**Background**

Survey operators need an electric unmanned aircraft of the flying-wing kind that carries a camera over farmland and quarries. The operator flies it daily from fields without a runway, maintains it and pays for every repair. The maker moulds light plastic parts and assembles aircraft by hand.

**Goals**

- Carry a payload of 2 kg through a 4 g pull-up, with a take-off mass of at most 5 kg.
- Cruise at 65 to 80 km/h, for at least 30 minutes on one pack with full payload.
- Be launched by one person, and land on grass or stubble without a strip.
- Be rigged by one person without tools.
- Glide home under control if the propulsion fails.
- Let the operator change a damaged wing, a servo or a broken propeller blade without cutting the structure.

**Constraints**

- Span at most 2.4 m. Taken apart, every piece lies within 1.1 x 0.8 m, the floor of a car's load bay.
- The operator's packs are 22.2 V, 5,000 mAh, 160 x 50 x 48 mm and 750 g, with 60 A plugs. The aircraft may draw at most 890 W.
- The usual camera is 59 x 41 x 30 mm and 76 g, and looks straight down through a lens 22 mm in diameter and 20 mm long.
- Dew and dust, but no flights in rain.
- 2,000 aircraft a year.
- Parts made in the shop, with assembly, should cost at most 150 euros an aircraft. Motor, electronics and battery are counted apart.
- This volume pays for simple moulds, but not for pressure die-casting or progressive tools. The shop has no laminators.

## Design

Positions are in mm: x forward from near the tail, y from the centre line, z up from the chord plane.

## What the flight asks of the structure

1. **Load cases.** At 5 kg and 4 g the lift is 5 x 9.81 x 4 = 196 N. The wing area is about 0.77 m², of which each outer wing has 34%, so each lifts 67 N, centred about 0.35 m outside its joint. That is 23 N m at the joint. The payload presses on its floor with 2 x 9.81 x 4 = 78 N; I take 80 N. At 80 km/h the dynamic pressure is 300 Pa.

2. **Bead foam for the airframe.** A laminated shell would be stiffer, but needs hours of skilled work that this shop and price don't have. Moulded EPO foam of 30 kg/m³ gives skin, pockets and lead channels in one shot, and springs back from knocks; belly landings are still to be tested. It crushes at about 0.2 MPa, so every concentrated load needs a harder part.

3. **Three pieces.** A one-piece wing of 2.12 m doesn't fit the car. Two halves would be 1.06 x 0.94 m, too broad, and would cut the equipment bay in two. A body 400 mm wide with two outer wings fits, and a damaged wing is changed alone.

## Landing on the belly with a propeller

4. **A pusher that folds.** A propeller in the nose would meet the ground first and crowd the battery. At the tail it is behind the thrower's hand, and the motor starts after release. Its axis is only 68 mm above the belly while its tips reach 178 mm, so fixed blades would strike. The controller brakes the motor and the blades fold aft.

5. **Drive.** A 356 x 203 mm propeller sits directly on a 520 rpm/V motor. A smaller one would load the motor less but move less air, at the cost of endurance. At full throttle this one would take an estimated 70 A, so the autopilot caps the pack at 890 W. The motor gives 60/(2π x 520) = 0.018 N m/A. Standing, an estimated 46 A gives 0.85 N m, against 0.7 continuous and 1.0 peak at the controller's 55 A limit. Full power is therefore for launch and climb only. At 1.0 N m the 5 mm shaft sees 1,000/24.5 = 41 MPa; it runs in two 695 bearings.

6. **Hub.** A slit collet of 7075-T6 grips the plain shaft as the spinner nut draws it into a cone. Blades hang on 3 mm screws in a 6061-T6 yoke. Even at the unloaded 11,500 rpm, an 11 g blade centred at 84 mm pulls 1,340 N; over the fork's 47 mm² that is 29 MPa.

## Wings that come off by hand

7. **Two carbon joiners.** One thick tube would carry the bending but let the wing turn about it. Tubes of 12 x 10 and 10 x 8 mm, 85 mm apart, carry both. By stiffness the front one takes 65% of 23 N m: 15 N m over 88 mm³ is 170 MPa. Moulded ASA ribs on both sides of each joint keep the tubes from crushing the foam.

8. **Spar and ties.** An 8 x 6 mm tube runs on outward, swept 20°. At the outer tie it carries about 12 N m, and its 34 mm³ gives 350 MPa with the foam's help ignored. Bedded in foam alone, its inner end would press with about 1 MPa. Two plywood ties, 88 mm apart, pass the moment to the joiners' sleeves, at about 140 N each.

9. **Keeping the wing on.** A nylon M4 thumb screw goes into a brass insert in the wing's rib. The shoulder cover stands 1 mm behind its head, so it can't back out. The servo connector mates as the wing slides home.

## Steering without a tail

10. **Elevons.** Each is 515 mm long and 63 mm deep on average. At 20° and 80 km/h the hinge needs about 300 Pa x 0.032 m² x 0.063 m x 0.25 = 0.15 N m. The 0.3 N m servo works through a 16 mm arm and a 26 mm horn. This gives 0.48 N m at neutral, where the ratio is lowest, and 0.16 at a third of stall. A 5 mm carbon tube carries the horn's torque along the elevon.

11. **Hinge.** A web moulded into the wing would save a part, but our foam tools need 3 mm walls, too stiff for a hinge. Two strips of tape, stuck back to back in the gap, keep each other from peeling.

12. **Balance.** The battery lies in the nose, 165 mm behind its tip, and the payload 405 mm behind it. I estimate the centre of gravity at 431 mm, so payload changes move it little.

## Power, leads, access and launch

13. **Control after a motor or battery fault.** The power board taps the autopilot's 5 V and the servos' 5.5 V ahead of the motor's 75 A fuse, each through a 2 A fuse. With one pack alone, a fault in it or its plug would still take the controls. So a standby pack of 11.1 V, 450 mAh and 45 g lies to the right of the autopilot, and a diode from each pack feeds both taps. Four fifths of its 5 Wh is 4 Wh. The electronics take 6 W and the servos an estimated 3 W, which with the converters' loss makes 10.5 W, so it lasts over 20 minutes. A glide from 120 m, sinking at an estimated 1.5 m/s, takes 80 seconds. The operator charges it with the main pack and plugs it in first: the autopilot's start then shows that it works.

14. **Bay.** A 3 mm plywood tray carries battery, camera, board and autopilot. Under the payload it spans 56 mm: 80 N x 56/4 over 55 mm³ is 20 MPa. Air enters under the nose and leaves through the motor bulkhead. Power leads run on the right, radios sit on the left, and servo leads lie in moulded grooves.

15. **Hatch.** Suction is about 0.066 m² x 300 Pa x 0.7 = 14 N. Two magnet pairs hold an estimated 24 N, and a latch backs them.

16. **Catapult hook.** At 5 kg the aircraft stalls near 10 m/s, too fast for a throw. To leave at 12 m/s it needs 5 x 12²/2 = 360 J. An elastic line that eases from 140 N to nothing over 6 m gives 420 J, which leaves 60 J for climb and drag. The line's ring would tear bare foam, so it pulls on a hook of 3 mm aluminium, glued into a slot in the belly and to the tray. Over 3,500 mm² of glued sides 140 N is 0.04 MPa, and with the tipping it stays under 0.1, half of what crushes the foam. The hook stands where the belly rises toward the nose, and ends 1 mm above the ground. It is 325 mm ahead of the centre of gravity, so the line pulls the nose straight. Its prong points aft, and a 30 mm ring slides off as the line goes slack.

## Making

- **Foam parts:** steam-chest moulding, with draft on most tool-formed walls and a filling port on a hidden face.
- **Ribs, horns, backplates, latch and post:** injection moulding, with draft and simple partings.
- **Bulkhead plies, tray, ties, tip plates and hatch tongue:** laser-cut plywood, all flat.
- **Cross plate:** laser-cut 6061-T6, then drilled. **Catapult hook:** laser-cut from the same sheet. **Yoke:** milled. **Collet, cone and spinner nut:** turned. None needs a die-casting tool.
- **Camera pane:** laser-cut acrylic. **Servo covers and autopilot pad:** die cut. **Power board:** etched, placed and varnished.
- **Bought:** motor, blades, servos, carbon tubes, electronics, magnets and screws.

## Assembly and service

1. Glue the bulkhead and camera pane into the lower body, then the equipped tray, and the catapult hook from below; fit controller and radios, and lay the leads.
2. Glue on the upper body, then the switch, latch post and ribs with their sockets.
3. Thread spar, ties and sleeves together; bond them into each wing under the spar cover, and add the rib.
4. Tape on the elevons; fit stiffeners, horns, servos and pushrods, then the winglets.
5. Slide in the joiners, then the wings; tighten the thumb screws and close the shoulder covers.
6. Screw on the motor; fit camera, both batteries and hatch, and the propeller last.

For service, servo covers peel off, each blade has its own screw, and the motor comes off aft with four screws.

## Check against the brief

- **Payload at 4 g:** to be tested. The spar outside the ties is the most stressed piece and needs a proof load.
- **Take-off mass:** not yet shown. 2.26 kg equipped and 2 kg of payload make 4.26 kg. Foam volumes may bring the empty aircraft to an estimated 2.76 kg, which makes 4.76 kg, only 5% under the limit of 5 kg. The first aircraft must be weighed; above 3.00 kg empty, it has to be lightened.
- **Span:** met, 2.12 m of at most 2.4 m.
- **Packing:** met for 1.1 x 0.8 m. The body is 0.97 m long with blades folded and 0.40 m wide, each wing 0.87 x 0.68 m, the longest tube 0.90 m.
- **Power:** open. It is limited by the autopilot's cap of 890 W, not by the propeller itself. The cap must be lowered by the shunt's error and by the controls' draw, which is tapped ahead of the shunt: 10.5 W on average, but about 22 W with both servos stalled.
- **Cruise and 30 minutes:** to be tested. Four fifths of 111 Wh allows 178 W.
- **Launch:** to be tested, light and laden. With a lift coefficient of 1 it stalls at 7 to 8 m/s light, slow enough to try a throw, but near 10 m/s at 5 kg. That needs a catapult, for which the belly has a hook; 420 J covers the 360 J of 12 m/s. The catapult is bought apart, with a pedal so that one person can release it. The ring's release and the climb-out need trials.
- **Landing:** to be tested; it relies on the brake folding the blades.
- **Rigging without tools:** met. Each wing takes one thumb screw and a cover on magnets, the hatch latches by hand, and the propeller stays on.
- **Gliding home:** met for a fault in the motor, its controller or its fuse, and for one in the main pack or its plug, after which the standby pack feeds the controls for over 20 minutes.
- **Repairs:** met for wing, servo and blade, which are held by screws and peelable tape. Tray and bulkhead are glued in.
- **Camera and pack:** met. The lens passes a 22.5 mm hole and ends 12 mm above the pane; the pack clears the roof by 1.6 mm. A bulky payload must fit the camera's place; the operator must still tell us the size of the 2 kg one.
- **Dew and dust:** to be tested. The board is varnished, but motor and servos aren't sealed; any that fail must give way to sealed ones.
- **150 euros:** not costed. Parts, moulding cycles and assembly hours at 2,000 a year have to be worked out before release. Moulded foam, flat laser parts and the absence of laminating serve it.

design.py (build123d, millimetres) builds the pieces and their assembly, and ends with product, the parts list, where each made piece names the folder of its shop programs. Part 1 of 3:

FILE: design.py
"""Skywalker X8 flying wing: 2120 span, bead foam, two elevons and a folding pusher propeller.

x runs from the tail to the nose, y to the left wing. Airframe pieces have the chord plane at z = 0.
"""

import math
from bisect import bisect
from functools import cache

from build123d import *


# ---------------------------------------------------------------- skin
BELLY = 68  # the flat of the belly under the chord plane
ROOT = 200  # half the width between the wing joints
EDGE = 2  # half the trailing edge
DRAFT = 2
GLUE = 0.05  # bond line
SEAM = 0.5  # play round hatch and covers
WASHER = 0.5  # ISO 7089 M3

# y, nose x, tail x, height above and below the chord plane, crest above and below in % of the chord, half the trailing edge
BODY_ROWS = [
    (0, 790, -4, 92, 74, 38, 40, 3),
    (35, 779, 1, 89, 73, 38, 40, 3),
    (70, 743, 25, 78, 66, 37, 39, 3),
    (100, 680, 50, 62, 53, 35, 38, 3),
    (130, 606, 67, 47, 37, 31, 36, 3),
    (165, 554, 77, 36, 25, 28, 34, 2.5),
    (ROOT, 528, 80, 32, 21, 27, 33, EDGE),
]
BOSS_HIGH, BOSS_WIDE = 37, 42  # the tail boss swells out of the trailing edge
BODY_STEP = 10

# the same along the wing; the last figure is the washout in degrees
WING_ROWS = [
    (ROOT, 528, 80, 32, 21, 27, 33, 0),
    (280, 488, 79, 29, 19, 27, 33, 0.25),
    (380, 438, 71, 26, 17, 27, 33, 0.55),
    (480, 388, 52, 23.5, 15.5, 27, 33, 0.85),
    (600, 328, 22, 21, 14, 27, 33, 1.2),
    (800, 228, -30, 18, 11.5, 27, 33, 1.7),
    (990, 133, -80, 15, 9.5, 27, 33, 2),
]
WING_STEPS = 36

# the upturned tip: y, rise, cant, then as the wing's rows
TIP_Y, TIP_Z, TIP_TAIL, TIP_CHORD, TIP_HALF = 1050, 55, -102, 190, 9.5
TIP_ROWS = [
    (1013, 4, 21, 121, -86, 14, 9.5, 28, 32, 1.8),
    (1032, 15, 43, 110, -92, 12.5, 9.5, 29, 31, 1.3),
    (1045, 33, 66, 99, -97, 11, 9.5, 30, 30, 0.7),
    (TIP_Y, TIP_Z, 90, TIP_TAIL + TIP_CHORD, TIP_TAIL, TIP_HALF, TIP_HALF, 30, 30, 0),
]

# winglet: height, nose x, tail x, half thickness
WINGLET_ROWS = [(0, TIP_CHORD, 0, TIP_HALF), (22, 168, -10, 8.5), (44, 144, -19, 7.5), (66, 117, -29, 6.5), (84, 90, -36, 5.5), (98, 61, -42, 4.5), (108, 32, -46, 3.5), (115, -4, -48, 1.5)]
TIP_PLY = 1.5
DOWEL_D, DOWEL_PLAY, DOWEL_XS, DOWEL_DOWN, DOWEL_UP = 3, 0.4, (75, 135), 12, 25  # from the tip's tail

# ---------------------------------------------------------------- body
HATCH_FRONT, HATCH_REAR, HATCH_HALF, HATCH_NOSE_R, HATCH_TAIL_R = 602, 150, 73, 42, 14
HATCH_LEAN, HATCH_LEAN_Z = 8, 60  # the rear wall leans along the hatch's swing about its front edge
LEDGE_WIDE, LEDGE_THICK = 18, 10
ROOF = [(40, 20), (140, 20), (330, 46), (620, 46), (740, 13)]  # the bay's roof in x and z; it closes down on the battery's nose
HATCH_SOLE = 26.5  # a flat under its rear end, where the mould is filled
HATCH_HOLLOW = (205, 535, 42, 24)  # rear, front, half width, height over the roof
TONGUE_LONG, TONGUE_WIDE, TONGUE_LAP = 52, 30, 12
TONGUE_PLAY, TONGUE_ROOM = (2.5, 0.5), 3  # over it at the ledge's lip and past its tip, and round it
HATCH_MAGNET_X, HATCH_MAGNET_Y = 345, 64
MAGNET = (8, 3)  # the hatch's two pairs hold 24 N against 14 N of suction at 80 km/h, and let go to 14 N at the grip
NOTCH_Y, NOTCH_WIDE, NOTCH_LONG, NOTCH_FLOOR = 13.5, 19, 28, 37  # for a finger, under the latch
GRIP_Z, GRIP_HIGH, GRIP_DEEP = 46, 16, 14  # in the hatch's rear face

SHOULDER = [(456, 230), (484, 138), (562, 138), (624, 200), (624, 230)]  # plan of the cover over the wing screw
SHOULDER_MAGNET, SHOULDER_PEG = (538, 152), (514, 154)
SCOOP_AT, SCOOP_D = (548, 173), 28  # under the cover's nose, for a fingertip
CORNER = [(30, 138), (208, 138), (208, 230), (30, 230)]  # plan of the lower body's full-depth rear corner
PANEL_R = 14

BAY = [(728, 38), (690, 66), (590, 98), (520, 112), (350, 112), (230, 98), (150, 62), (95, 36)]  # left half of the bay's plan
BAY_DRAFT, BAY_R, FLOOR = 12, 22, -32
WELL, WELL_R, WELL_FLOOR = [(595, 74), (424, 74), (424, 28), (352, 28)], 10, -50  # left half of its plan
PEGS = [(760, 0), (420, 150), (420, -150), (165, 105), (165, -105)]
PEG_D, PEG_H, PEG_DRAFT = 14, 8, 10
CAMERA_X, WINDOW_D = 385, 36
PANE_D, PANE, PANE_SEAT = 46, 2, -61  # the pane lies 5 inside the face that lands
INLET_X, INLET_HALF, INLET_ROOF, INLET_SILL = 732, 26, -14, -28  # cooling air, under the nose and 40 above the ground
HOLD_X, HOLD_Y, HOLD, HOLD_ROOF = 368, 52, (74, 26), -46  # two finger pockets for the throw, beside the centre of gravity
HOOK = [(640, FLOOR), (710, FLOOR), (710, -50), (690, -67), (672, -67), (672, -63), (684, -63), (684, -56), (640, -63)]  # the catapult's, in x and z; it ends 1 above the face that lands

BULKHEAD_X, BULKHEAD_R, BULKHEAD_EAR, PLY = 50, 35, (96, 10), 3
DUCT_R, THROAT_R, DUCT_END = 30.5, 27, 108  # ahead of the bulkhead the duct narrows, and shuts the blind nuts in
NUT_FLATS, NUT_FLANGE = 5, (9, 0.8)  # blind nut M3
PILOT_PIN, PILOT_PIN_R, PILOT_PIN_OUT = (3, 8), 19, 2.5  # two dowels locate the cross plate
VENT_D, VENT_AT, VENT_MIDDLE_D = 14, 19, 12

# ---------------------------------------------------------------- wing joint
JOINERS = [(340, 12, 900), (255, 10, 800)]  # x, diameter, length
TUBE_WALL, TUBE_PLAY, SLEEVE_OVER, TUBE_END = 1, 0.2, 2, 0.3
RIB_LEAD_IN = 0.6
RIB, RIB_BOSS, COLLAR_OVER = 2, 8, 4  # plate, plate with boss, collar over the joiner's diameter
RIB_WINDOWS = [(162, 78, 8, 1), (297, 54, 22, 3), (415, 112, 28, 5)]  # x, length, height, z
LOCK_X, LOCK_Z, LOCK_BOSS_D, LOCK_HOLE = 492, 8, 10, 4.4
LOCK_HEAD_D, LOCK_HEAD, LOCK_RIM = 16, 9.5, 3.5  # DIN 464 M4
LOCK_DISH, LOCK_DISH_Y, LOCK_DISH_DEEP = 42, 163, 6  # room for a fingertip on each side of the head
LOCK_GUARD_Y = ROOT - RIB_BOSS - LOCK_HEAD - 1  # the shoulder cover stands behind the wing screw's head, so that it can't back out
INSERT_D, INSERT_LONG = 5, 6  # M4 heat-set insert, drawn at its hole's size, without the 5.6 knurl that melts into the boss
LEAD_X, GROOVE, GROOVE_Z, SERVO_CORE = 223, 4, -2, 1.2  # servo lead
PLUG, PLUG_NOSE, PLUG_FUNNEL, PLUG_PLAY = (12, 14, 6), (8, 7, 2.7), 1, 0.1  # root connector, three pins at 2.54
PLUG_FLANGE, PLUG_SCREWS, PLUG_ROOM = (26, 4, 7), 19, 0.5  # each half is screwed behind its rib; they mate as the wing slides home
PLUG_Z = GROOVE_Z - GROOVE / 2
SPAR_X, SPAR_Y, SPAR_SWEEP, SPAR_D, SPAR_LONG = 318, 300, 20, 8, 690
TIE_YS, TIE_HIGH, TIE_PLAY = (306, 394), 22, 0.1  # two plywood ties hand the spar's bending to both sleeves
COVER_LAP, PANEL_LAP, COVER_DEEP = 11, 15, 25

# ---------------------------------------------------------------- elevon; u runs forward from the hinge, v outward along it
HINGE_X, HINGE_Y, HINGE_Z, HINGE_SWEEP, ELEVON_LONG = 126, 470, 10.8, 16, 515
HINGE_GAP, END_GAP, BEVEL, LAND, THROW = 1.5, 1, 25, 3, 20
TAPE_WIDE, TAPE, TAPE_SLOPE = 20, 0.1, 5.5
TAPE_LEG = 9  # a second strip, folded into the V, keeps the first from peeling
STIFFENER_U, STIFFENER_D, STIFFENER_WALL, STIFFENER_LONG = -13, 5, 0.5, 500  # carries the horn's torque along the elevon
HORN_V, HORN_R, HORN_U, HORN_SEAT, HORN_TOP = 150, 26, -17, -1.5, 8.3
HORN_FOOT, HORN_THICK, HORN_DRAFT, HORN_SCREW_V, BACKPLATE, BACKPLATE_BOSS_D = (16, 32), 2.5, 0.6, 10, 1.5, 4.6
HORN_SCREW_U, HORN_SCREW_HOLE = -21.5, 2.4
SERVO_U, SERVO_Z, ARM_R, ARM_THICK = 72, -1, 16, 2.5
SERVO_BODY, SERVO_NOSE, SERVO_LUGS, SERVO_SPLINE = (29, 28, 13), 6.5, (40, 2), 4.8  # 17 g servo
SERVO_TOP = -6  # the case's top, from the arm's middle plane
SERVO_COVER, SERVO_COVER_R = (52, 40, 1), 3
ROD_D, ROD_LONG = 2, 40
CLEVIS_LONG, CLEVIS_FORK, CLEVIS_HIGH, CLEVIS_WIDE, CLEVIS_NOSE = 27, 17, 5, 6, 3  # its cheeks are long enough to spring over horn and arm
PIN_D, PIN_PLAY = 2, 0.2
STIFFENER_Z = HORN_SEAT + GLUE + STIFFENER_D / 2
HORN_Z, ARM_Z = HINGE_Z - HORN_R, SERVO_Z - ARM_R
LINK = math.hypot(SERVO_U, HORN_Z - ARM_Z)
LINK_SLOPE = math.degrees(math.atan2(HORN_Z - ARM_Z, SERVO_U))

# ---------------------------------------------------------------- latch
LATCH_AT, LATCH_SLOPE, LATCH_THICK = (103, 7, 55), 8, 3.8  # it lies along the skin
LATCH = [(-15, -17), (16, -17), (16, -4), (78, -4), (78, 17), (-15, 17)]
BUSH_D, RING_CORD, LATCH_GAP = 4, 1.5, 1.2  # the latch turns on a bush, and an O-ring squeezed by a fifth brakes it
HUB_D, HUB_DEEP, SINK_D, SINK_FLOOR = 11.5, 3.3, 7.6, -0.5  # the screw lies sunk in the latch's hub
LATCH_TURN, LUG_RS, LUG_ARC, LUG_DEEP = 90, (11.5, 14), 28, 3  # a lug stops it in a gap of the post's rim
FINGER, FINGER_LONG, FINGER_ROOT_R = [(7, 4), (8.5, 4), (9.7, 3)], 16.5, 0.5  # half the section of two spring fingers
CLICK_R, CLICK_Z, CLICK_PLAY = 9.4, -15, 0.1  # they click 0.6 into notches, shut and open: 5 N at the latch's tip
POST_D, POST_LONG, POST_DRAFT, POST_WALL, POST_ROOT_R, POST_BOSS_D, POST_PILOT = 30, 20, 9.5, 2.5, 0.8, 7, 2.3

# ---------------------------------------------------------------- power unit; lengths run aft from the bulkhead
MOUNT_R, MOTOR_HOLE_R, CROSS_THICK, CROSS_ARM, CROSS_HUB_D = 25, 12.5, 3, 9, 24  # motor base: 4 x M3 on 25
MOTOR_D, MOTOR_LONG, SHAFT_D, SHAFT_OUT = 42, 50, 5, 19
BEARING_D, BEARING_WIDE, BEARING_AT, BEARING_TIGHT = 13, 4, (0, 40), 0.015  # 695
COLLET_AT, COLLET_MOUTH_D, COLLET_TAPER, COLLET_LONG, COLLET_BORE = 56, 11, 12, 36, 18
COLLET_DRILL, COLLET_DRILLED = 4.8, 18.6
STUD_D, STUD_PITCH, STUD_FROM, SLIT, SLIT_DEEP = 8, 1.25, 23, 1, 14
CONE_AT, CONE_LONG, CONE_D, CONE_BORE = 2, 12, 18, 8.2
YOKE_THICK, YOKE_WIDE, PIVOT_R, BLADE_ROOT, BLADE_PLAY = 10, 15, 24, 8, 0.1  # blade root 8 wide on a 3 mm pin
WASHER_THICK, PIVOT_BORE, HUB_BORE = 1.6, 3.1, 8.1
STUD_CHAMFER, CONE_CHAMFER, SPINNER_CHAMFER = 0.8, 0.5, 0.5
SPINNER_D, SPINNER_LONG, SPINNER_BARREL, SPINNER_TIP_R, SPINNER_THREAD, TOMMY_D, TOMMY_AT = 20, 41, 20, 3, 15.5, 4, 24
PROP_D, PROP_PITCH = 356, 203  # 14 x 8 inch
BLADE_ROWS = [(42, 13, 6), (60, 22, 4.5), (80, 27, 3.6), (100, 28, 3), (120, 26, 2.5), (140, 22, 2), (160, 16, 1.5), (PROP_D / 2, 7, 1)]  # radius, chord, thickness
YOKE_AT = COLLET_AT + CONE_AT + CONE_LONG + YOKE_THICK / 2

# ---------------------------------------------------------------- equipment
TRAY = [(712, 26), (604, 36), (560, 36), (545, 82), (420, 82), (400, 36), (268, 36)]  # left half of its plan
TRAY_TOP = FLOOR + PLY
TRAY_WINDOWS = [(470, 15, 84, 26), (532, 0, 20, 32)]  # x, y, length, width
BATTERY_X, BATTERY = 625, (160, 50, 48)
BATTERY_PAD_X, BATTERY_PAD = 620, (120, 40, 2)
BATTERY_Z = TRAY_TOP + BATTERY_PAD[2]
CAMERA, LENS_D, LENS_LONG = (59, 41, 30), 22, 20
STRAP = 1
BATTERY_STRAP, CAMERA_STRAP = (568, 20), (CAMERA_X + 20, 16)  # x and width; both lie under the hatch, over the well
BOARD_AT, BOARD, BOARD_ASIDE, STANDOFF = (470, -30), (72, 60, 1.6), -8, 6  # all four screws lie under the hatch
BOARD_HOLES = [(i * 32, k * 18) for i in (1, -1) for k in (1, -1)]
XT60, XT60_PITCH = (8, 16, 16), 7.2
BATTERY_SOCKET_AT, ESC_SOCKET_AT, PILOT_SOCKET_AT, SERVO_SOCKET_AT = (20, -6), (-23, -6), (-21, 16), (-21, -29)  # on the board
XH_PITCH = 2.5  # JST XH, for the servos' supply
STANDBY_SOCKET_AT, XT30_PITCH = (0, -22), 5  # on the board; no other plug fits it
BOARD_TOP = TRAY_TOP + STANDOFF + BOARD[2]
ESC_X, ESC = 160, (70, 32, 12)
BULLET_D, BULLET_IN, BULLET_OUT, BULLET_PITCH = 3.5, 8, 10, 8
PILOT_X, PILOT = 298, (54, 39, 18)
PAD_SIZE, PAD, PAD_R = (50, 35), 3, 4
GPS_AT, GPS_D, GPS_HIGH = (470, 56), 44, 12
RADIO_AT, RADIO = (232, 56), (42, 24, 10)
RECEIVER_AT, RECEIVER = (298, 62), (36, 20, 9)
STANDBY_AT, STANDBY = (298, -69), (57, 30, 19)  # between the joiners, so that it lifts out
SWITCH_AT, SWITCH, SWITCH_WELL_D = (640, 92, -8.1), (16, 10), 22  # in the left cheek: seen and pressed from the side, as the aircraft lies


# ================================================================ shapes that several pieces share
def between(rows, y):
    """The row at y on the fair curve through all rows, which is level at the centre line."""
    ys = [r[0] for r in rows]
    k = min(max(bisect(ys, y) - 1, 0), len(rows) - 2)
    steps = [b - a for a, b in zip(ys, ys[1:])]
    t, found = (y - ys[k]) / steps[k], []
    for column in list(zip(*rows))[1:]:
        rates = [(b - a) / h for a, b, h in zip(column, column[1:], steps)]
        slopes = [0.0] * len(rows)
        for _ in range(40):
            slopes[0] = (3 * rates[0] - slopes[1]) / 2 if ys[0] else 0
            for i, (g, h) in enumerate(zip(steps, steps[1:]), 1):
                slopes[i] = (h * (3 * rates[i - 1] - slopes[i - 1]) + g * (3 * rates[i] - slopes[i + 1])) / (2 * (g + h))
            slopes[-1] = (3 * rates[-1] - slopes[-2]) / 2
        found.append(column[k] + steps[k] * t * (rates[k] + (1 - t) * ((1 - t) * (slopes[k] - rates[k]) - t * (slopes[k + 1] - rates[k]))))
    return found


def tan(degrees):
    return math.tan(math.radians(degrees))


def ordinate(t, height, crest, edge, boss=0):
    """Height of the skin over the chord at the fraction t of it."""
    return height * math.sqrt(100 * t / crest) * (100 * (1 - t) / (100 - crest)) ** ((100 - crest) / crest / 2) + edge * t + boss * t**8


def chord_height(x, nose, tail, washout):
    """Washout turns a section about its 30% line."""
    return (nose - 0.3 * (nose - tail) - x) * tan(washout)


def aerofoil(y, nose, tail, above, below, crest_above, crest_below, washout=0, rise=0, cant=0, edge=EDGE, boss=0):
    """A reflexed section with a blunt, slightly crowned trailing edge."""
    up = Vector(0, -math.sin(math.radians(cant)), math.cos(math.radians(cant)))

    def point(t, height):
        x = nose - t * (nose - tail)
        return Vector(x, y, rise + chord_height(x, nose, tail, washout)) + up * height

    fractions = [(1 - math.cos(math.radians(9 * k))) / (1 - math.cos(math.radians(144))) for k in range(17)]
    top = [point(t, ordinate(t, above, crest_above, edge, boss)) for t in fractions]
    bottom = [point(t, -ordinate(t, below, crest_below, edge, boss)) for t in fractions]
    skin = Edge.make_spline(top[::-1] + bottom[1:], parameters=list(range(33)))
    back = Edge.make_spline([bottom[-1], point(1, 0) - Vector(0.06 * (edge + boss), 0, 0), top[-1]], parameters=[0, 1, 2])
    return Wire([skin, back])


@cache
def body_skin():
    sections = []
    for y in range(-ROOT, ROOT + 1, BODY_STEP):
        *row, edge = between(BODY_ROWS, abs(y))
        bell = (y / BOSS_WIDE) ** 2
        sections.append(aerofoil(y, *row, edge=edge, boss=BOSS_HIGH * math.exp(-bell * (1 + bell) / 2)))
    return Solid.make_loft(sections)


def wing_stations():
    """All sections of the left wing, in the form of TIP_ROWS."""
    ys = [ROOT + (WING_ROWS[-1][0] - ROOT) * k / WING_STEPS for k in range(WING_STEPS + 1)]
    return [(y, 0, 0, *between(WING_ROWS, y)) for y in ys] + TIP_ROWS


@cache
def wing_skin():
    return Solid.make_loft([aerofoil(y, *row, rise=rise, cant=cant) for y, rise, cant, *row in wing_stations()])


def fin_section(z, nose, tail, half):
    return aerofoil(0, nose, tail, half, half, 30, 30, rise=z, cant=90)


def rectangle(x0, x1, y0, y1):
    return [(x0, y0), (x1, y0), (x1, y1), (x0, y1)]


def both_sides(half):
    return half + [(x, -y) for x, y in half[::-1]]


def pair(solid):
    return [solid, mirror(solid, Plane.XZ, mode=Mode.PRIVATE)]


def plan(points, corner=0, grow=0):
    """A polygon with round corners, grown all round."""
    area = sum(a[0] * b[1] - b[0] * a[1] for a, b in zip(points, points[1:] + points[:1]))
    with BuildSketch() as outline:
        Polygon(*(points if area > 0 else points[::-1]), align=None)
        if corner:
            fillet(outline.vertices(), corner)
        if grow:
            offset(amount=grow, kind=Kind.INTERSECTION)
    return outline.sketch.face()


def disc(x, y, d):
    return Pos(x, y) * Face(Wire.make_circle(d / 2))


def drafted(outline, z0, z1, draft=DRAFT):
    """The outline at z0, narrowing toward z1."""
    with BuildPart() as prism:
        extrude(outline, abs(z1 - z0), taper=draft)
        if z1 < z0:
            mirror(about=Plane.XY, mode=Mode.REPLACE)
    return prism.part.solid().translate((0, 0, z0))


def slab(x0, x1, y0, y1, z0, z1):
    return Solid.make_box(x1 - x0, y1 - y0, z1 - z0, Plane((x0, y0, z0)))


def rod(d, start, way, length):
    return Solid.make_cylinder(d / 2, length, Plane(start, z_dir=way))


def across(profile, y0, y1):
    """A side profile in x and z, drawn from y0 to y1."""
    return Solid.extrude(Face(Wire.make_polygon([(x, y0, z) for x, z in profile])), (0, y1 - y0, 0))


def trough(x, z, d, mouth, y0, y1):
    """A groove along y with a round floor about x and z, which widens toward the height of its mouth."""
    r, flare = d / 2, abs(mouth - z) * tan(DRAFT)
    with BuildPart() as groove:
        with BuildSketch(Plane.XZ.offset(-y0)):
            with BuildLine():
                Polyline((x - r, z), (x - r - flare, mouth), (x + r + flare, mouth), (x + r, z))
                ThreePointArc((x + r, z), (x, z - math.copysign(r, mouth - z)), (x - r, z))
            make_face()
        extrude(amount=y1 - y0, dir=(0, 1, 0))
    return groove.part


def turned(profile):
    with BuildPart() as part:
        with BuildSketch(Plane.XZ):
            Polygon(*profile, align=None)
        revolve(axis=Axis.Z)
    return part.part


def under_roof(lift=0):
    return across([(x, z + lift) for x, z in ROOF] + [(ROOF[-1][0], -BELLY), (ROOF[0][0], -BELLY)], -ROOT, ROOT)


def hatch_plan(grow, lean):
    with BuildSketch() as outline:
        Polygon(*rectangle(HATCH_REAR + lean - grow, HATCH_FRONT + grow, -HATCH_HALF - grow, HATCH_HALF + grow), align=None)
        fillet(outline.vertices().group_by(Axis.X)[-1], HATCH_NOSE_R + grow)
        fillet(outline.vertices().group_by(Axis.X)[0], max(HATCH_TAIL_R + grow, PANEL_R / 2))
    return outline.sketch.face()


def hatch_prism(grow=0):
    level = lambda z, over: hatch_plan(grow + over * tan(1.5), -over * tan(HATCH_LEAN)).translate((0, 0, z)).outer_wire()
    return Solid.make_loft([level(z, z - HATCH_LEAN_Z) for z in (10, 100)], ruled=True)


def hatch_room(grow=0):
    """What the hatch fills: down to the ledge, and inside the ledge down to the roof."""
    return hatch_prism(grow).cut(under_roof(LEDGE_THICK)).fuse(hatch_prism(grow - LEDGE_WIDE).cut(under_roof(-1 if grow == 0 else 0)))


def upper_bay():
    with BuildPart() as bay:
        add(drafted(plan(both_sides(BAY), BAY_R), 0, 50, BAY_DRAFT))
        add(under_roof(), mode=Mode.INTERSECT)
    return bay.part


def tongue_room():
    """A wedge under the front ledge, in which the tongue tips as the hatch's rear is lifted."""
    lip, roof, half = HATCH_FRONT - LEDGE_WIDE, ROOF[2][1], TONGUE_WIDE / 2 + TONGUE_ROOM
    rear, front = lip - TONGUE_ROOM, lip + TONGUE_LAP + TONGUE_ROOM
    with BuildPart() as room:
        add(drafted(plan(rectangle(rear, front, -half, half)), roof - 1, roof + 4, 6))
        add(across([(rear, roof - 1), (front, roof - 1), (front, roof + TONGUE_PLAY[1]), (lip + 1, roof + TONGUE_PLAY[0]), (rear, roof + TONGUE_PLAY[0])], -ROOT, ROOT), mode=Mode.INTERSECT)
    return room.part


def shoulder_prism(grow=0):
    return drafted(plan(SHOULDER, PANEL_R, grow + 1), 50, -1)


def corner_prism(grow=0):
    return drafted(plan(CORNER, PANEL_R, grow), -1, 50)


def lock_pocket():
    return trough(LOCK_X, LOCK_Z, LOCK_HEAD_D + 3, -1, LOCK_GUARD_Y, ROOT)


def lock_dish():
    return drafted(plan(rectangle(LOCK_X - LOCK_DISH / 2, LOCK_X + LOCK_DISH / 2, LOCK_DISH_Y, ROOT + 10), 8), 0, -LOCK_DISH_DEEP, BAY_DRAFT)


def finger_grip():
    section = plan(rectangle(-GRIP_HIGH / 2, GRIP_HIGH / 2, -NOTCH_WIDE / 2, NOTCH_WIDE / 2), 3, 1)
    return Pos(HATCH_REAR, NOTCH_Y, GRIP_Z) * Rot(0, 90, 0) * drafted(section, -30, GRIP_DEEP)


def bulkhead_plan(grow=0):
    with BuildSketch() as outline:
        Circle(BULKHEAD_R + grow)
        Rectangle(BULKHEAD_EAR[0] + 2 * grow, BULKHEAD_EAR[1] + 2 * grow)
    return outline.sketch.face()


def split_channels():
    """Seats and ways that lie half in the lower body and half in the upper."""
    slot = Solid.extrude(Plane.YZ.offset(BULKHEAD_X) * bulkhead_plan(GLUE), (2 * PLY, 0, 0))
    nuts_end = BULKHEAD_X + 2 * PLY + NUT_FLANGE[1] + 0.2
    ways = [slot, *[rod(2 * r, (-20, 0, 0), (1, 0, 0), end + 20) for r, end in ((DUCT_R, nuts_end), (THROAT_R, DUCT_END))]]
    for x, d, _ in JOINERS:
        ways.append(rod(d + TUBE_PLAY, (x, -ROOT, 0), (0, 1, 0), 2 * ROOT))
        ways += pair(rod(d + COLLAR_OVER + TUBE_PLAY, (x, ROOT - RIB_BOSS, 0), (0, 1, 0), RIB_BOSS))
    return ways


def magnet_seat(x, y, z, way):
    return rod(MAGNET[0] + 2 * GLUE, (x, y, z - way), (0, 0, way), MAGNET[1] + 1)


def peg(x, y, grow=0):
    return drafted(disc(x, y, PEG_D + 2 * grow), 0, PEG_H + 5 * grow, PEG_DRAFT)


def hinge_frame(side=1):
    return Pos(HINGE_X, side * HINGE_Y) * Rot(0, 0, side * HINGE_SWEEP)


def latch_frame():
    return Pos(*LATCH_AT) * Rot(0, -LATCH_SLOPE, 0)


def spar_frame(side=1):
    return Pos(SPAR_X, side * SPAR_Y) * Rot(0, 0, side * SPAR_SWEEP)


def point(frame, *xyz):
    return (frame * Pos(*xyz)).position


# ================================================================ body
def belly_openings():
    """The camera's window with its pane's seat, the finger pockets, the catapult hook's slot, the scoops under the shoulder covers and the one for cooling air."""
    window = drafted(disc(CAMERA_X, 0, WINDOW_D), PANE_SEAT, WELL_FLOOR, 6)
    pane_seat = drafted(disc(CAMERA_X, 0, PANE_D + 2), -BELLY - 1, PANE_SEAT, 6)
    hold = drafted(plan(rectangle(HOLD_X - HOLD[0] / 2, HOLD_X + HOLD[0] / 2, HOLD_Y - HOLD[1] / 2, HOLD_Y + HOLD[1] / 2), 11), -BELLY - 1, HOLD_ROOF, 6)
    cover_scoop = drafted(disc(*SCOOP_AT, SCOOP_D), -20, 1, 6)
    air_scoop = drafted(plan(rectangle(INLET_X, 810, -INLET_HALF, INLET_HALF), 4), WELL_FLOOR, INLET_ROOF, 4)
    hook_half = CROSS_THICK / 2 + GLUE
    hook_slot = slab(HOOK[0][0] - GLUE, HOOK[1][0] + GLUE, -hook_half, hook_half, -BELLY - 1, FLOOR + 1)
    return [window, pane_seat, *pair(hold), *pair(cover_scoop), air_scoop, hook_slot]


def lower_bay():
    """The bay, the well under its tray, and the way from the air scoop over a sill."""
    bay = drafted(plan(both_sides(BAY), BAY_R), 0, FLOOR, BAY_DRAFT)
    well = drafted(plan(both_sides(WELL), WELL_R), FLOOR, WELL_FLOOR, BAY_DRAFT)
    air_way = drafted(plan(rectangle(INLET_X - 30, INLET_X + 7, 6 - INLET_HALF, INLET_HALF - 6)), 0, INLET_SILL, 4)
    return [bay, well, air_way]


def switch_ways():
    """The lead's way, the switch's seat, whose shoulder takes the push, and the finger's well."""
    x, y, z = SWITCH_AT
    d, long = SWITCH
    return [trough(x, z, d / 2, 1, y - 25, y), trough(x, z, d + 2 * GLUE, 1, y, y + long), trough(x, z, SWITCH_WELL_D, 1, y + long, y + 40)]


def lead_way():
    half = PLUG_FLANGE[0] / 2 + PLUG_ROOM
    return slab(LEAD_X - half, LEAD_X + half, -ROOT, ROOT, PLUG_Z - PLUG_FLANGE[2] / 2 - PLUG_ROOM, 1)


@cache
def make_lower_body():
    with BuildPart() as body:
        add(slab(-20, 800, RIB - ROOT, ROOT - RIB, -BELLY, 0))
        add(pair(corner_prism(-SEAM)))
        add(slab(-20, 800, RIB - ROOT, ROOT - RIB, -BELLY, 60), mode=Mode.INTERSECT)
        add(body_skin(), mode=Mode.INTERSECT)
        for way in lower_bay() + belly_openings() + split_channels() + switch_ways() + pair(lock_dish()):
            add(way, mode=Mode.SUBTRACT)
        add(lead_way(), mode=Mode.SUBTRACT)
        add(pair(magnet_seat(*SHOULDER_MAGNET, 0, -1)), mode=Mode.SUBTRACT)
        add([peg(*at) for at in PEGS] + pair(peg(*SHOULDER_PEG)))
    return body.part


@cache
def make_upper_body():
    with BuildPart() as body:
        add(slab(-20, 800, RIB - ROOT, ROOT - RIB, 0, 100))
        add(pair(corner_prism()) + pair(shoulder_prism()), mode=Mode.SUBTRACT)
        add(upper_bay(), mode=Mode.SUBTRACT)
        add(tongue_room(), mode=Mode.SUBTRACT)
        add(hatch_room(), mode=Mode.SUBTRACT)
        add(body_skin(), mode=Mode.INTERSECT)
        for way in split_channels():
            add(way, mode=Mode.SUBTRACT)
        add([peg(*at, 2 * GLUE) for at in PEGS], mode=Mode.SUBTRACT)
        add(pair(magnet_seat(HATCH_MAGNET_X, HATCH_MAGNET_Y, ROOF[2][1] + LEDGE_THICK, -1)), mode=Mode.SUBTRACT)
        add(latch_frame() * drafted(disc(0, 0, POST_D + 2 * GLUE), 0, -POST_LONG, POST_DRAFT), mode=Mode.SUBTRACT)
        add(drafted(plan(rectangle(HATCH_REAR - NOTCH_LONG, HATCH_REAR + 14, NOTCH_Y - NOTCH_WIDE / 2, NOTCH_Y + NOTCH_WIDE / 2), 6), 70, NOTCH_FLOOR), mode=Mode.SUBTRACT)
    return body.part


@cache
def make_hatch():
    rear, front, half, high = HATCH_HOLLOW
    with BuildPart() as hatch:
        add(drafted(plan(rectangle(rear, front, -half, half), BAY_R), 10, 80, 4))
        add(under_roof(high), mode=Mode.INTERSECT)
        hollow = hatch.part
        add(hatch_room(-SEAM), mode=Mode.REPLACE)
        add(hollow, mode=Mode.SUBTRACT)
        split(bisect_by=Plane.XY.offset(HATCH_SOLE))
        add(body_skin(), mode=Mode.INTERSECT)
        add(pair(magnet_seat(HATCH_MAGNET_X, HATCH_MAGNET_Y, ROOF[2][1] + LEDGE_THICK, 1)), mode=Mode.SUBTRACT)
        add(finger_grip(), mode=Mode.SUBTRACT)
    return hatch.part


@cache
def make_left_shoulder_cover():
    with BuildPart() as cover:
        add(shoulder_prism(-SEAM))
        add(slab(400, 700, 100, ROOT - RIB - SEAM, 0, 60), mode=Mode.INTERSECT)
        add(body_skin(), mode=Mode.INTERSECT)
        add([lock_pocket(), peg(*SHOULDER_PEG, 2 * GLUE), magnet_seat(*SHOULDER_MAGNET, 0, 1)], mode=Mode.SUBTRACT)
    return cover.part


def mirrored(part):
    with BuildPart() as other:
        add(part)
        mirror(about=Plane.XZ, mode=Mode.REPLACE)
    return other.part


def make_right_shoulder_cover():
    return mirrored(make_left_shoulder_cover())


def make_tongue():
    with BuildPart() as tongue:
        with BuildSketch():
            RectangleRounded(TONGUE_LONG, TONGUE_WIDE, 8)
        extrude(amount=PLY)
    return tongue.part


def make_pane():
    with BuildPart() as pane:
        with BuildSketch():
            Circle(PANE_D / 2)
        extrude(amount=PANE)
    return pane.part


def make_catapult_hook():
    """Its prong points aft: the ring slides off as the line goes slack."""
    with BuildPart() as hook:
        extrude(plan(HOOK, 1), CROSS_THICK)
    return hook.part


def sector(inner, outer, middle, arc):
    with BuildSketch() as outline:
        Circle(outer)
        Circle(inner, mode=Mode.SUBTRACT)
        Polygon((0, 0), *[tuple(Vector(3 * outer, 0).rotate(Axis.Z, middle + k * arc / 2))[:2] for k in (-1, 0, 1)], align=None, mode=Mode.INTERSECT)
    return outline.sketch.face()


def make_latch():
    with BuildPart() as latch:
        extrude(plan(LATCH, 2), LATCH_THICK, taper=1)
        add(drafted(disc(0, 0, HUB_D), 0, -HUB_DEEP, 1))
        add([Rot(0, 0, turn) * drafted(plan(both_sides(FINGER)), 0, -FINGER_LONG, 0.6) for turn in (0, 180)])
        underside = latch.faces().filter_by(Plane.XY).filter_by_position(Axis.Z, -0.1, 0.1)[0]
        fillet([edge for root in underside.inner_wires() for edge in root.edges()], FINGER_ROOT_R)
        extrude(sector(*LUG_RS, -LATCH_TURN / 2, LUG_ARC), LUG_DEEP - 0.2, dir=(0, 0, -1))
        add(drafted(disc(0, 0, SINK_D + 0.2), LATCH_THICK, SINK_FLOOR, 1), mode=Mode.SUBTRACT)
        Hole((BUSH_D + PIN_PLAY) / 2)
    return latch.part


def rim_gap():
    return Solid.extrude(sector(CLICK_R, POST_D / 2 + 1, 0, LATCH_TURN + LUG_ARC), (0, 0, -LUG_DEEP))


def make_latch_post():
    """A wide cup, for the glue's sake, round the screw's boss; low in its wall is a ring with four notches."""
    floor = POST_WALL - POST_LONG
    notch = drafted(plan(both_sides(FINGER), 0, CLICK_PLAY + CLICK_Z * tan(0.6)), CLICK_Z, floor + POST_ROOT_R, 0.6)
    with BuildPart() as post:
        add(drafted(disc(0, 0, POST_D), 0, -POST_LONG, POST_DRAFT))
        add(drafted(disc(0, 0, POST_D - 2 * POST_WALL + 0.6), 0, CLICK_Z, POST_DRAFT), mode=Mode.SUBTRACT)
        add(drafted(disc(0, 0, 2 * CLICK_R), CLICK_Z, floor, 0.6), mode=Mode.SUBTRACT)
        add(drafted(disc(0, 0, POST_BOSS_D), floor, -HUB_DEEP, 1))
        fillet(post.edges().filter_by_position(Axis.Z, floor - 0.1, floor + 0.1), POST_ROOT_R)
        add([Rot(0, 0, LATCH_TURN * k) * notch for k in range(4)], mode=Mode.SUBTRACT)
        add(rim_gap(), mode=Mode.SUBTRACT)
        add(drafted(disc(0, 0, POST_PILOT + 0.1), -HUB_DEEP, floor, 0.6), mode=Mode.SUBTRACT)
    return post.part


def make_bulkhead():
    with BuildPart() as bulkhead:
        with BuildSketch():
            add(bulkhead_plan())
            Circle(VENT_MIDDLE_D / 2, mode=Mode.SUBTRACT)
            with PolarLocations(VENT_AT, 4):
                Circle(VENT_D / 2, mode=Mode.SUBTRACT)
            with PolarLocations(MOUNT_R, 4, 45):
                RegularPolygon(NUT_FLATS / 2 + GLUE, 6, major_radius=False, rotation=30, mode=Mode.SUBTRACT)
            with PolarLocations(PILOT_PIN_R, 2, 45):
                Circle(PILOT_PIN[0] / 2 + GLUE, mode=Mode.SUBTRACT)
        extrude(amount=PLY)
    return bulkhead.part


def make_tray():
    with BuildPart() as tray:
        with BuildSketch():
            add(plan(both_sides(TRAY), 8))
            for x, y, length, width in TRAY_WINDOWS:
                with Locations((x, y)):
                    RectangleRounded(length, width, 6, mode=Mode.SUBTRACT)
            with Locations((CAMERA_X, 0)):
                Circle(LENS_D / 2 + 0.25, mode=Mode.SUBTRACT)
            for (x, wide), load in ((BATTERY_STRAP, BATTERY), (CAMERA_STRAP, CAMERA)):
                with Locations((x, 0)), GridLocations(0, load[1] + PLY, 1, 2):
                    SlotOverall(wide + 5, PLY, mode=Mode.SUBTRACT)
            with Locations(BOARD_AT), Locations(*BOARD_HOLES):
                Circle(1.7, mode=Mode.SUBTRACT)
        extrude(amount=PLY)
    return tray.part


def make_pad():
    with BuildPart() as pad:
        with BuildSketch():
            RectangleRounded(*PAD_SIZE, PAD_R)
        extrude(amount=PAD)
    return pad.part


def make_power_board():
    with BuildPart() as board:
        with BuildSketch():
            with Locations((0, BOARD_ASIDE)):
                Rectangle(*BOARD[:2])
            with Locations(*BOARD_HOLES):
                Circle(1.6, mode=Mode.SUBTRACT)
            with Locations(BATTERY_SOCKET_AT, ESC_SOCKET_AT), GridLocations(0, XT60_PITCH, 1, 2):
                Circle(2.25, mode=Mode.SUBTRACT)
            with Locations(STANDBY_SOCKET_AT), GridLocations(XT30_PITCH, 0, 2, 1):
                Circle(0.9, mode=Mode.SUBTRACT)
            with Locations(SERVO_SOCKET_AT), GridLocations(XH_PITCH, 0, 2, 1):
                Circle(0.5, mode=Mode.SUBTRACT)
        extrude(amount=BOARD[2])
    return board.part


# ================================================================ wing
def rib_bosses():
    """x, z, outside and bore of the joiners' collars and the wing screw's boss."""
    return [(x, 0, d + COLLAR_OVER, d + TUBE_PLAY) for x, d, _ in JOINERS] + [(LOCK_X, LOCK_Z, LOCK_BOSS_D, LOCK_HOLE)]


def plug_screws():
    return [LEAD_X + k * PLUG_SCREWS / 2 for k in (1, -1)]


@cache
def make_left_rib():
    """Its bosses point left: it faces the left wing, and the body's right side."""
    with BuildPart() as rib:
        extrude(Face(aerofoil(0, *WING_ROWS[0][1:])), RIB, dir=(0, 1, 0))
        with BuildSketch(Plane.XZ):
            for x, length, height, z in RIB_WINDOWS:
                with Locations((x, z)):
                    SlotOverall(length, height)
            with Locations((LEAD_X, PLUG_Z)):
                RectangleRounded(PLUG[0] + 2 * PLUG_PLAY, PLUG[2] + 2 * PLUG_PLAY, 1)
        extrude(amount=-RIB, mode=Mode.SUBTRACT)
        for x, z, outer, bore in rib_bosses():
            along_y = Pos(x, 0, z) * Rot(-90, 0, 0)
            add(along_y * drafted(disc(0, 0, outer), RIB, RIB_BOSS, 1))
            draft = (RIB_BOSS - RIB_LEAD_IN) * tan(0.6)
            add(along_y * turned([(0, 0), (bore / 2 + RIB_LEAD_IN, 0), (bore / 2, RIB_LEAD_IN), (bore / 2 + draft, RIB_BOSS), (0, RIB_BOSS)]), mode=Mode.SUBTRACT)
        # the insert goes in from behind, and its screw draws it against the plate
        add(rod(INSERT_D, (LOCK_X, RIB_BOSS, LOCK_Z), (0, -1, 0), INSERT_LONG), mode=Mode.SUBTRACT)
        with Locations(Plane.XZ), Locations(*[(x, PLUG_Z) for x in plug_screws()]):
            CounterSinkHole(1.1, 2.3, RIB, counter_sink_angle=90)  # ISO 10642 M2
    return rib.part


def make_right_rib():
    return mirrored(make_left_rib())


def spar_x(y):
    return SPAR_X - (y - SPAR_Y) * tan(SPAR_SWEEP)


def tie_plan(grow=0):
    (front_x, *_), (rear_x, *_) = JOINERS
    with BuildSketch() as outline:
        with Locations(((front_x + rear_x) / 2, 0)):
            SlotCenterToCenter(front_x - rear_x, TIE_HIGH + 2 * grow)
    return outline.sketch.face()


def tie_frame(y):
    return Plane.XZ.offset(-y - PLY / 2).location


def tie_seats():
    return [tie_frame(y + GLUE) * Solid.extrude(tie_plan(GLUE), (0, 0, PLY + 2 * GLUE)) for y in TIE_YS]


def make_spar_tie():
    """It has a slot for the swept spar at each of its two stations."""
    slant = SPAR_D / math.cos(math.radians(SPAR_SWEEP)) + PLY * tan(SPAR_SWEEP)
    with BuildPart() as tie:
        with BuildSketch():
            add(tie_plan())
            for x, d, _ in JOINERS:
                with Locations((x, 0)):
                    Circle((d + SLEEVE_OVER + TIE_PLAY) / 2, mode=Mode.SUBTRACT)
            with Locations(*[(spar_x(y), 0) for y in TIE_YS]):
                SlotOverall(slant + TIE_PLAY, SPAR_D + TIE_PLAY, mode=Mode.SUBTRACT)
        extrude(amount=PLY)
    return tie.part


def cover_prism(grow=0):
    """The spar cover's plan: a panel under both sleeves and a strip under the spar."""
    (front_x, _, front_long), (rear_x, _, rear_long) = JOINERS
    front_end, rear_end = front_long / 2 + PANEL_LAP, rear_long / 2 + PANEL_LAP
    front, rear = front_x + PANEL_LAP, rear_x - PANEL_LAP
    beside = lambda y, way: (spar_x(y) + way * COVER_LAP / math.cos(math.radians(SPAR_SWEEP)), y)
    tips = [tuple(point(spar_frame(), way * COVER_LAP, SPAR_LONG + COVER_LAP))[:2] for way in (1, -1)]
    points = [(rear, ROOT - 10), (front, ROOT - 10), (front, front_end), beside(front_end, 1), *tips, beside(rear_end, -1), (rear, rear_end)]
    return drafted(plan(points, 6, grow), -COVER_DEEP, 0)


def tube_beds():
    beds = [spar_frame() * rod(SPAR_D + 2 * GLUE, (0, 0, 0), (0, 1, 0), SPAR_LONG)]
    for x, d, length in JOINERS:
        beds.append(rod(d + SLEEVE_OVER + 2 * GLUE, (x, ROOT, 0), (0, 1, 0), length / 2 + TUBE_END - ROOT))
        beds.append(rod(d + COLLAR_OVER + TUBE_PLAY, (x, ROOT, 0), (0, 1, 0), RIB_BOSS))
    return beds + tie_seats()


def tape_seat(u0, u1):
    """The flat that takes the hinge tape, in u and z."""
    return [(u, HINGE_Z + u * tan(TAPE_SLOPE)) for u in (u0, u1)]


def elevon_bay():
    grow = (HINGE_Z + 15) * tan(DRAFT)
    return hinge_frame() * drafted(plan(rectangle(-100, HINGE_GAP / 2 + grow, -END_GAP - grow, ELEVON_LONG + END_GAP + grow)), -15, 25)


BEND_V = (HINGE_X + SERVO_U * math.cos(math.radians(HINGE_SWEEP)) - LEAD_X) / math.sin(math.radians(HINGE_SWEEP))  # where the lead's groove turns toward the root


def servo_pocket():
    """Case, lugs, the arm's well, the cover's ledge, the lead's groove, and room to draw the root plug out of its rib."""
    long, high, thick = SERVO_BODY
    top, middle, floor = HORN_V + SERVO_TOP, SERVO_U + SERVO_NOSE - long / 2, SERVO_Z - thick / 2
    room = lambda u, wide, v0, v1, z: hinge_frame() * drafted(plan(rectangle(u - wide / 2, u + wide / 2, v0, v1), 0, (z + 20) * tan(DRAFT) + GLUE), -20, z)
    plug_half, plug_top = PLUG_FLANGE[0] / 2, PLUG_Z + PLUG_FLANGE[2] / 2 + PLUG_ROOM
    return [
        room(middle, long, top - high, top, floor + thick),
        room(middle, SERVO_LUGS[0], top - 8, top - 8 + SERVO_LUGS[1], floor + thick),
        room(SERVO_U, 26, top - 1, HORN_V + 4, floor + thick),
        room(middle, SERVO_COVER[0], top + 1 - SERVO_COVER[1], top + 1, floor),
        room(SERVO_U, GROOVE, BEND_V - 1, top - high + 1, GROOVE_Z),
        drafted(plan(rectangle(LEAD_X - GROOVE / 2, LEAD_X + GROOVE / 2, ROOT, point(hinge_frame(), SERVO_U, BEND_V).Y + 1), 0, (GROOVE_Z + 20) * tan(DRAFT) + GLUE), -20, GROOVE_Z),
        drafted(plan(rectangle(LEAD_X - plug_half, LEAD_X + plug_half, ROOT, ROOT + 2 * PLUG[1]), 0, (plug_top + 20) * tan(DRAFT) + PLUG_PLAY), -20, plug_top),
    ]


def lock_socket():
    return rod(LOCK_BOSS_D + TUBE_PLAY, (LOCK_X, ROOT, LOCK_Z), (0, 1, 0), RIB_BOSS + 4)


@cache
def make_left_wing():
    with BuildPart() as wing:
        add(wing_skin())
        split(bisect_by=Plane.XZ.offset(-ROOT - RIB), keep=Keep.BOTTOM)
        add(elevon_bay(), mode=Mode.SUBTRACT)
        add(hinge_frame() * across(tape_seat(-1, TAPE_WIDE / 2) + [(TAPE_WIDE / 2, 25), (-1, 25)], -END_GAP / 2, ELEVON_LONG + END_GAP / 2), mode=Mode.SUBTRACT)
        add(cover_prism(), mode=Mode.SUBTRACT)
        for cut in tube_beds() + servo_pocket() + [lock_socket()]:
            add(cut, mode=Mode.SUBTRACT)
        add([rod(DOWEL_D + 2 * GLUE, (TIP_TAIL + x, TIP_Y, TIP_Z + 1), (0, 0, -1), DOWEL_DOWN + 1) for x in DOWEL_XS], mode=Mode.SUBTRACT)
    return wing.part


def make_right_wing():
    return mirrored(make_left_wing())


@cache
def make_left_spar_cover():
    with BuildPart() as cover:
        add(cover_prism(-GLUE))
        split(bisect_by=Plane.XZ.offset(-ROOT - RIB), keep=Keep.BOTTOM)
        add(wing_skin(), mode=Mode.INTERSECT)
        for bed in tube_beds():
            add(bed, mode=Mode.SUBTRACT)
    return cover.part


def make_right_spar_cover():
    return mirrored(make_left_spar_cover())


def horn_screws():
    return [(HORN_SCREW_U, way * HORN_SCREW_V) for way in (1, -1)]


STIFFENER_V = (ELEVON_LONG - STIFFENER_LONG) / 2


def stiffener_groove():
    return trough(STIFFENER_U, STIFFENER_Z, STIFFENER_D + 2 * GLUE, -12, STIFFENER_V - END_GAP / 2, ELEVON_LONG - STIFFENER_V + END_GAP / 2)


@cache
def make_left_elevon():
    """Its x and y are u and v."""
    nose, land_z = -HINGE_GAP / 2, HINGE_Z - LAND
    section = [*tape_seat(nose, -TAPE_WIDE / 2), (-TAPE_WIDE / 2, 25), (-100, 25), (-100, -15), (nose - (land_z + 15) * tan(BEVEL), -15), (nose, land_z)]
    foot = plan(rectangle(HORN_U - HORN_FOOT[0] / 2, HORN_U + HORN_FOOT[0] / 2, HORN_V - HORN_FOOT[1] / 2, HORN_V + HORN_FOOT[1] / 2), 0, 0.6)
    with BuildPart() as elevon:
        add(across(section, 0, ELEVON_LONG))
        add(hinge_frame().inverse() * wing_skin(), mode=Mode.INTERSECT)
        add([drafted(foot, seat + 8 * way, seat) for seat, way in ((HORN_SEAT, -1), (HORN_TOP, 1))], mode=Mode.SUBTRACT)
        add([rod(BACKPLATE_BOSS_D + 0.2, (u, HORN_V + v, -10), (0, 0, 1), 30) for u, v in horn_screws()], mode=Mode.SUBTRACT)
        add(stiffener_groove(), mode=Mode.SUBTRACT)
    return elevon.part


def make_right_elevon():
    return mirrored(make_left_elevon())


def winglet_sockets():
    return [rod(DOWEL_D + 2 * GLUE, (x, 0, -1), (0, 0, 1), DOWEL_UP + 1) for x in DOWEL_XS]


@cache
def make_winglet():
    with BuildPart() as winglet:
        add(Solid.make_loft([fin_section(*row) for row in WINGLET_ROWS]))
        add(winglet_sockets(), mode=Mode.SUBTRACT)
    return winglet.part


def make_tip_plate():
    with BuildPart() as plate:
        extrude(Face(fin_section(*WINGLET_ROWS[0])), TIP_PLY, dir=(0, 0, 1))
        with Locations(*[(x, 0) for x in DOWEL_XS]):
            Hole((DOWEL_D + DOWEL_PLAY) / 2)
    return plate.part


# ================================================================ elevon linkage
def make_horn():
    """Its origin lies under the hinge, at the height of the chord plane."""
    rear, front = HORN_U - HORN_FOOT[0] / 2, HORN_U + HORN_FOOT[0] / 2
    sole = HORN_SEAT - HORN_THICK
    with BuildPart() as horn:
        with BuildSketch(Plane.XZ), Locations((HORN_U, HORN_SEAT)):
            Rectangle(HORN_FOOT[0], 2 * HORN_THICK)
        extrude(amount=HORN_FOOT[1] / 2, both=True, taper=HORN_DRAFT)
        split(bisect_by=Plane.XY.offset(HORN_SEAT), keep=Keep.BOTTOM)
        with Locations(*[(u, v, HORN_SEAT) for u, v in horn_screws()]):
            Hole(HORN_SCREW_HOLE / 2)
        with BuildSketch(Plane.XZ):
            with BuildLine():
                Polyline((0, HORN_Z - 3), (HORN_U + 1, HORN_Z), (rear + 1, sole), (rear + 1, HORN_SEAT), (front - 0.5, HORN_SEAT), (front - 0.5, sole - 2), (2, HORN_Z + 2), close=True)
            make_face()
            with Locations((0, HORN_Z)):
                Circle(3.5)
                Circle((PIN_D + PIN_PLAY) / 2, mode=Mode.SUBTRACT)
        extrude(amount=HORN_THICK / 2, both=True)
    return horn.part


def make_backplate():
    """Its bosses reach through the elevon to the horn, so that the screws don't crush the foam."""
    with BuildPart() as plate:
        with BuildSketch(Plane.XY.offset(HORN_TOP)), Locations((HORN_U, 0)):
            RectangleRounded(*HORN_FOOT, 2)
        extrude(amount=BACKPLATE)
        add([drafted(disc(u, v, BACKPLATE_BOSS_D), HORN_TOP, HORN_SEAT, 1) for u, v in horn_screws()])
        add([drafted(disc(u, v, 1.75), HORN_SEAT, HORN_TOP, 0.6) for u, v in horn_screws()], mode=Mode.SUBTRACT)
    return plate.part


def make_servo_cover():
    with BuildPart() as cover:
        with BuildSketch():
            RectangleRounded(*SERVO_COVER[:2], SERVO_COVER_R)
        extrude(amount=SERVO_COVER[2])
    return cover.part


# ================================================================ motor mount and propeller hub
def make_cross_plate():
    with BuildPart() as cross:
        with BuildSketch():
            Circle(CROSS_HUB_D / 2)
            for angle in (45, -45):
                SlotCenterToCenter(2 * MOUNT_R, CROSS_ARM, rotation=angle)
            Circle(VENT_MIDDLE_D / 2, mode=Mode.SUBTRACT)
        extrude(amount=CROSS_THICK)
        with PolarLocations(MOUNT_R, 4, 45):
            Hole(1.7)
        with PolarLocations(PILOT_PIN_R, 2, 45):
            Hole((PILOT_PIN[0] + 0.3) / 2)
        with Locations(Plane.XY.reverse()), PolarLocations(MOTOR_HOLE_R, 4, 45):
            CounterSinkHole(1.7, 3.36, counter_sink_angle=90)
    return cross.part


def collet_r(z):
    return COLLET_MOUTH_D / 2 - z * (COLLET_MOUTH_D - STUD_D) / 2 / COLLET_TAPER


def make_collet():
    """Slit, for a 5 mm motor shaft; the nut draws it into the cone."""
    with BuildPart() as collet:
        add(turned([(0, 0), (collet_r(0), 0), (STUD_D / 2, COLLET_TAPER), (STUD_D / 2, COLLET_LONG - STUD_CHAMFER), (STUD_D / 2 - STUD_CHAMFER, COLLET_LONG), (0, COLLET_LONG)]))
        add(turned([(0, 0), (SHAFT_D / 2 + 0.3, 0), (SHAFT_D / 2, 0.3), (SHAFT_D / 2, COLLET_BORE), (COLLET_DRILL / 2, COLLET_BORE), (COLLET_DRILL / 2, COLLET_DRILLED), (0, COLLET_DRILLED + COLLET_DRILL / 2 / tan(59))]), mode=Mode.SUBTRACT)
        add(slab(-10, 10, -SLIT / 2, SLIT / 2, 0, SLIT_DEEP), mode=Mode.SUBTRACT)
    return collet.part


CONE_TAPER = COLLET_TAPER * (COLLET_MOUTH_D - CONE_BORE) / (COLLET_MOUTH_D - STUD_D) - CONE_AT

def make_cone():
    return turned([(collet_r(CONE_AT), 0), (CONE_D / 2 - CONE_CHAMFER, 0), (CONE_D / 2, CONE_CHAMFER), (CONE_D / 2, CONE_LONG - CONE_CHAMFER), (CONE_D / 2 - CONE_CHAMFER, CONE_LONG), (CONE_BORE / 2, CONE_LONG), (CONE_BORE / 2, CONE_TAPER)])


YOKE_CROTCH = PIVOT_R - YOKE_THICK / 2 - BLADE_PLAY


def make_yoke():
    with BuildPart() as yoke:
        with BuildSketch(Plane.XZ):
            SlotCenterToCenter(2 * PIVOT_R, YOKE_THICK)
            with GridLocations(2 * PIVOT_R, 0, 2, 1):
                Circle(PIVOT_BORE / 2, mode=Mode.SUBTRACT)
        extrude(amount=YOKE_WIDE / 2, both=True)
        with GridLocations(2 * (YOKE_CROTCH + YOKE_THICK), 0, 2, 1):
            Box(2 * YOKE_THICK, BLADE_ROOT + 2 * BLADE_PLAY, YOKE_THICK, mode=Mode.SUBTRACT)
        Hole(HUB_BORE / 2)
    return yoke.part


SPINNER_OGIVE_R = ((SPINNER_LONG - SPINNER_TIP_R - SPINNER_BARREL) ** 2 + (SPINNER_D / 2 - SPINNER_TIP_R) ** 2) / (SPINNER_D - 2 * SPINNER_TIP_R) + SPINNER_TIP_R
SPINNER_BLEND = math.asin((SPINNER_LONG - SPINNER_TIP_R - SPINNER_BARREL) / (SPINNER_OGIVE_R - SPINNER_TIP_R))
SPINNER_JOIN = (SPINNER_TIP_R * math.cos(SPINNER_BLEND), SPINNER_LONG - SPINNER_TIP_R * (1 - math.sin(SPINNER_BLEND)))
SPINNER_DRILL, SPINNER_DRILL_DEEP = 6.8, 18
SPINNER_POINT = SPINNER_DRILL_DEEP + SPINNER_DRILL / 2 / tan(59)


def make_spinner():
    """The propeller's nut, tightened by a tommy bar."""
    with BuildPart() as spinner:
        with BuildSketch(Plane.XZ):
            with BuildLine():
                Polyline((0, SPINNER_LONG), (0, SPINNER_POINT), (SPINNER_DRILL / 2, SPINNER_DRILL_DEEP), (SPINNER_DRILL / 2, SPINNER_THREAD), (STUD_D / 2, SPINNER_THREAD), (STUD_D / 2, 0), (SPINNER_D / 2 - SPINNER_CHAMFER, 0), (SPINNER_D / 2, SPINNER_CHAMFER), (SPINNER_D / 2, SPINNER_BARREL))
                RadiusArc((SPINNER_D / 2, SPINNER_BARREL), SPINNER_JOIN, -SPINNER_OGIVE_R)
                RadiusArc(SPINNER_JOIN, (0, SPINNER_LONG), -SPINNER_TIP_R)
            make_face()
        revolve(axis=Axis.Z)
        with Locations(Plane.YZ * Pos(0, TOMMY_AT)):
            Hole(TOMMY_D / 2)
    return spinner.part


# ================================================================ bought parts
def make_tube(outer, inner, length):
    with BuildPart() as tube:
        with BuildSketch():
            Circle(outer / 2)
            if inner:
                Circle(inner / 2, mode=Mode.SUBTRACT)
        extrude(amount=length)
    return tube.part


def make_screw(d, length, head_d, head_h, socket):
    with BuildPart() as screw:
        Cylinder(head_d / 2, head_h, align=(Align.CENTER, Align.CENTER, Align.MIN))
        fillet(screw.edges().sort_by(Axis.Z)[-1], head_h / 4)
        Cylinder(d / 2, length, align=(Align.CENTER, Align.CENTER, Align.MAX))
        with BuildSketch(Plane.XY.offset(head_h)):
            if socket:
                RegularPolygon(socket / 2, 6, major_radius=False)
            else:
                Rectangle(head_d / 2, d / 5)
                Rectangle(d / 5, head_d / 2)
        extrude(amount=-head_h / 2, mode=Mode.SUBTRACT)
    return screw.part


def make_countersunk_screw(d, length):
    """ISO 10642."""
    return turned([(0, 0), (0, -length), (d / 2, -length), (d / 2, -0.62 * d), (1.12 * d, 0)])


def make_mount_screw():
    """Its spring washer is rolled on, and can't fall off."""
    with BuildPart() as screw:
        add(Pos(0, 0, WASHER) * make_screw(3, 12, 5.5, 3, 2.5))
        add(make_tube(6, 0, WASHER))
    return screw.part


def make_pilot_pin():
    r, long = PILOT_PIN[0] / 2, PILOT_PIN[1]
    return turned([(0, 0), (r - 0.3, 0), (r, 0.3), (r, long - 0.3), (r - 0.3, long), (0, long)])


def make_nut(d, flats, hexagon, height):
    with BuildPart() as nut:
        with BuildSketch():
            RegularPolygon(flats / 2, 6, major_radius=False)
        extrude(amount=hexagon)
        Cylinder(flats / 2 - 0.15, height, align=(Align.CENTER, Align.CENTER, Align.MIN))
        Hole(d / 2)
    return nut.part


def make_blind_nut():
    """Its hexagon can't turn in the plies."""
    with BuildPart() as nut:
        with BuildSketch():
            RegularPolygon(NUT_FLATS / 2, 6, major_radius=False, rotation=30)
        extrude(amount=-5)
        add(make_tube(NUT_FLANGE[0], 0, NUT_FLANGE[1]))
        Hole(1.5)
    return nut.part


def make_friction_ring():
    with BuildPart() as ring:
        Torus((BUSH_D + RING_CORD) / 2, RING_CORD / 2)
    return ring.part


def make_clevis():
    """The pin is at the origin, and the barrel points along x; one cheek springs off the pin."""
    with BuildPart() as clevis:
        with BuildSketch(Plane.XZ), Locations((CLEVIS_LONG / 2 - CLEVIS_NOSE, 0)):
            RectangleRounded(CLEVIS_LONG, CLEVIS_HIGH, 1.5)
        extrude(amount=CLEVIS_WIDE / 2, both=True)
        add(slab(-4, CLEVIS_FORK - CLEVIS_NOSE, -HORN_THICK / 2 - 0.15, HORN_THICK / 2 + 0.15, -4, 4), mode=Mode.SUBTRACT)
        add(rod(ROD_D, (0, 0, 0), (1, 0, 0), CLEVIS_LONG), mode=Mode.SUBTRACT)
        add(rod(PIN_D, (0, -CLEVIS_WIDE / 2, 0), (0, 1, 0), CLEVIS_WIDE))
    return clevis.part


def make_pushrod():
    return turned([(0, 0), (ROD_D / 2, 0), (ROD_D / 2, -ROD_LONG), (0, -ROD_LONG)])
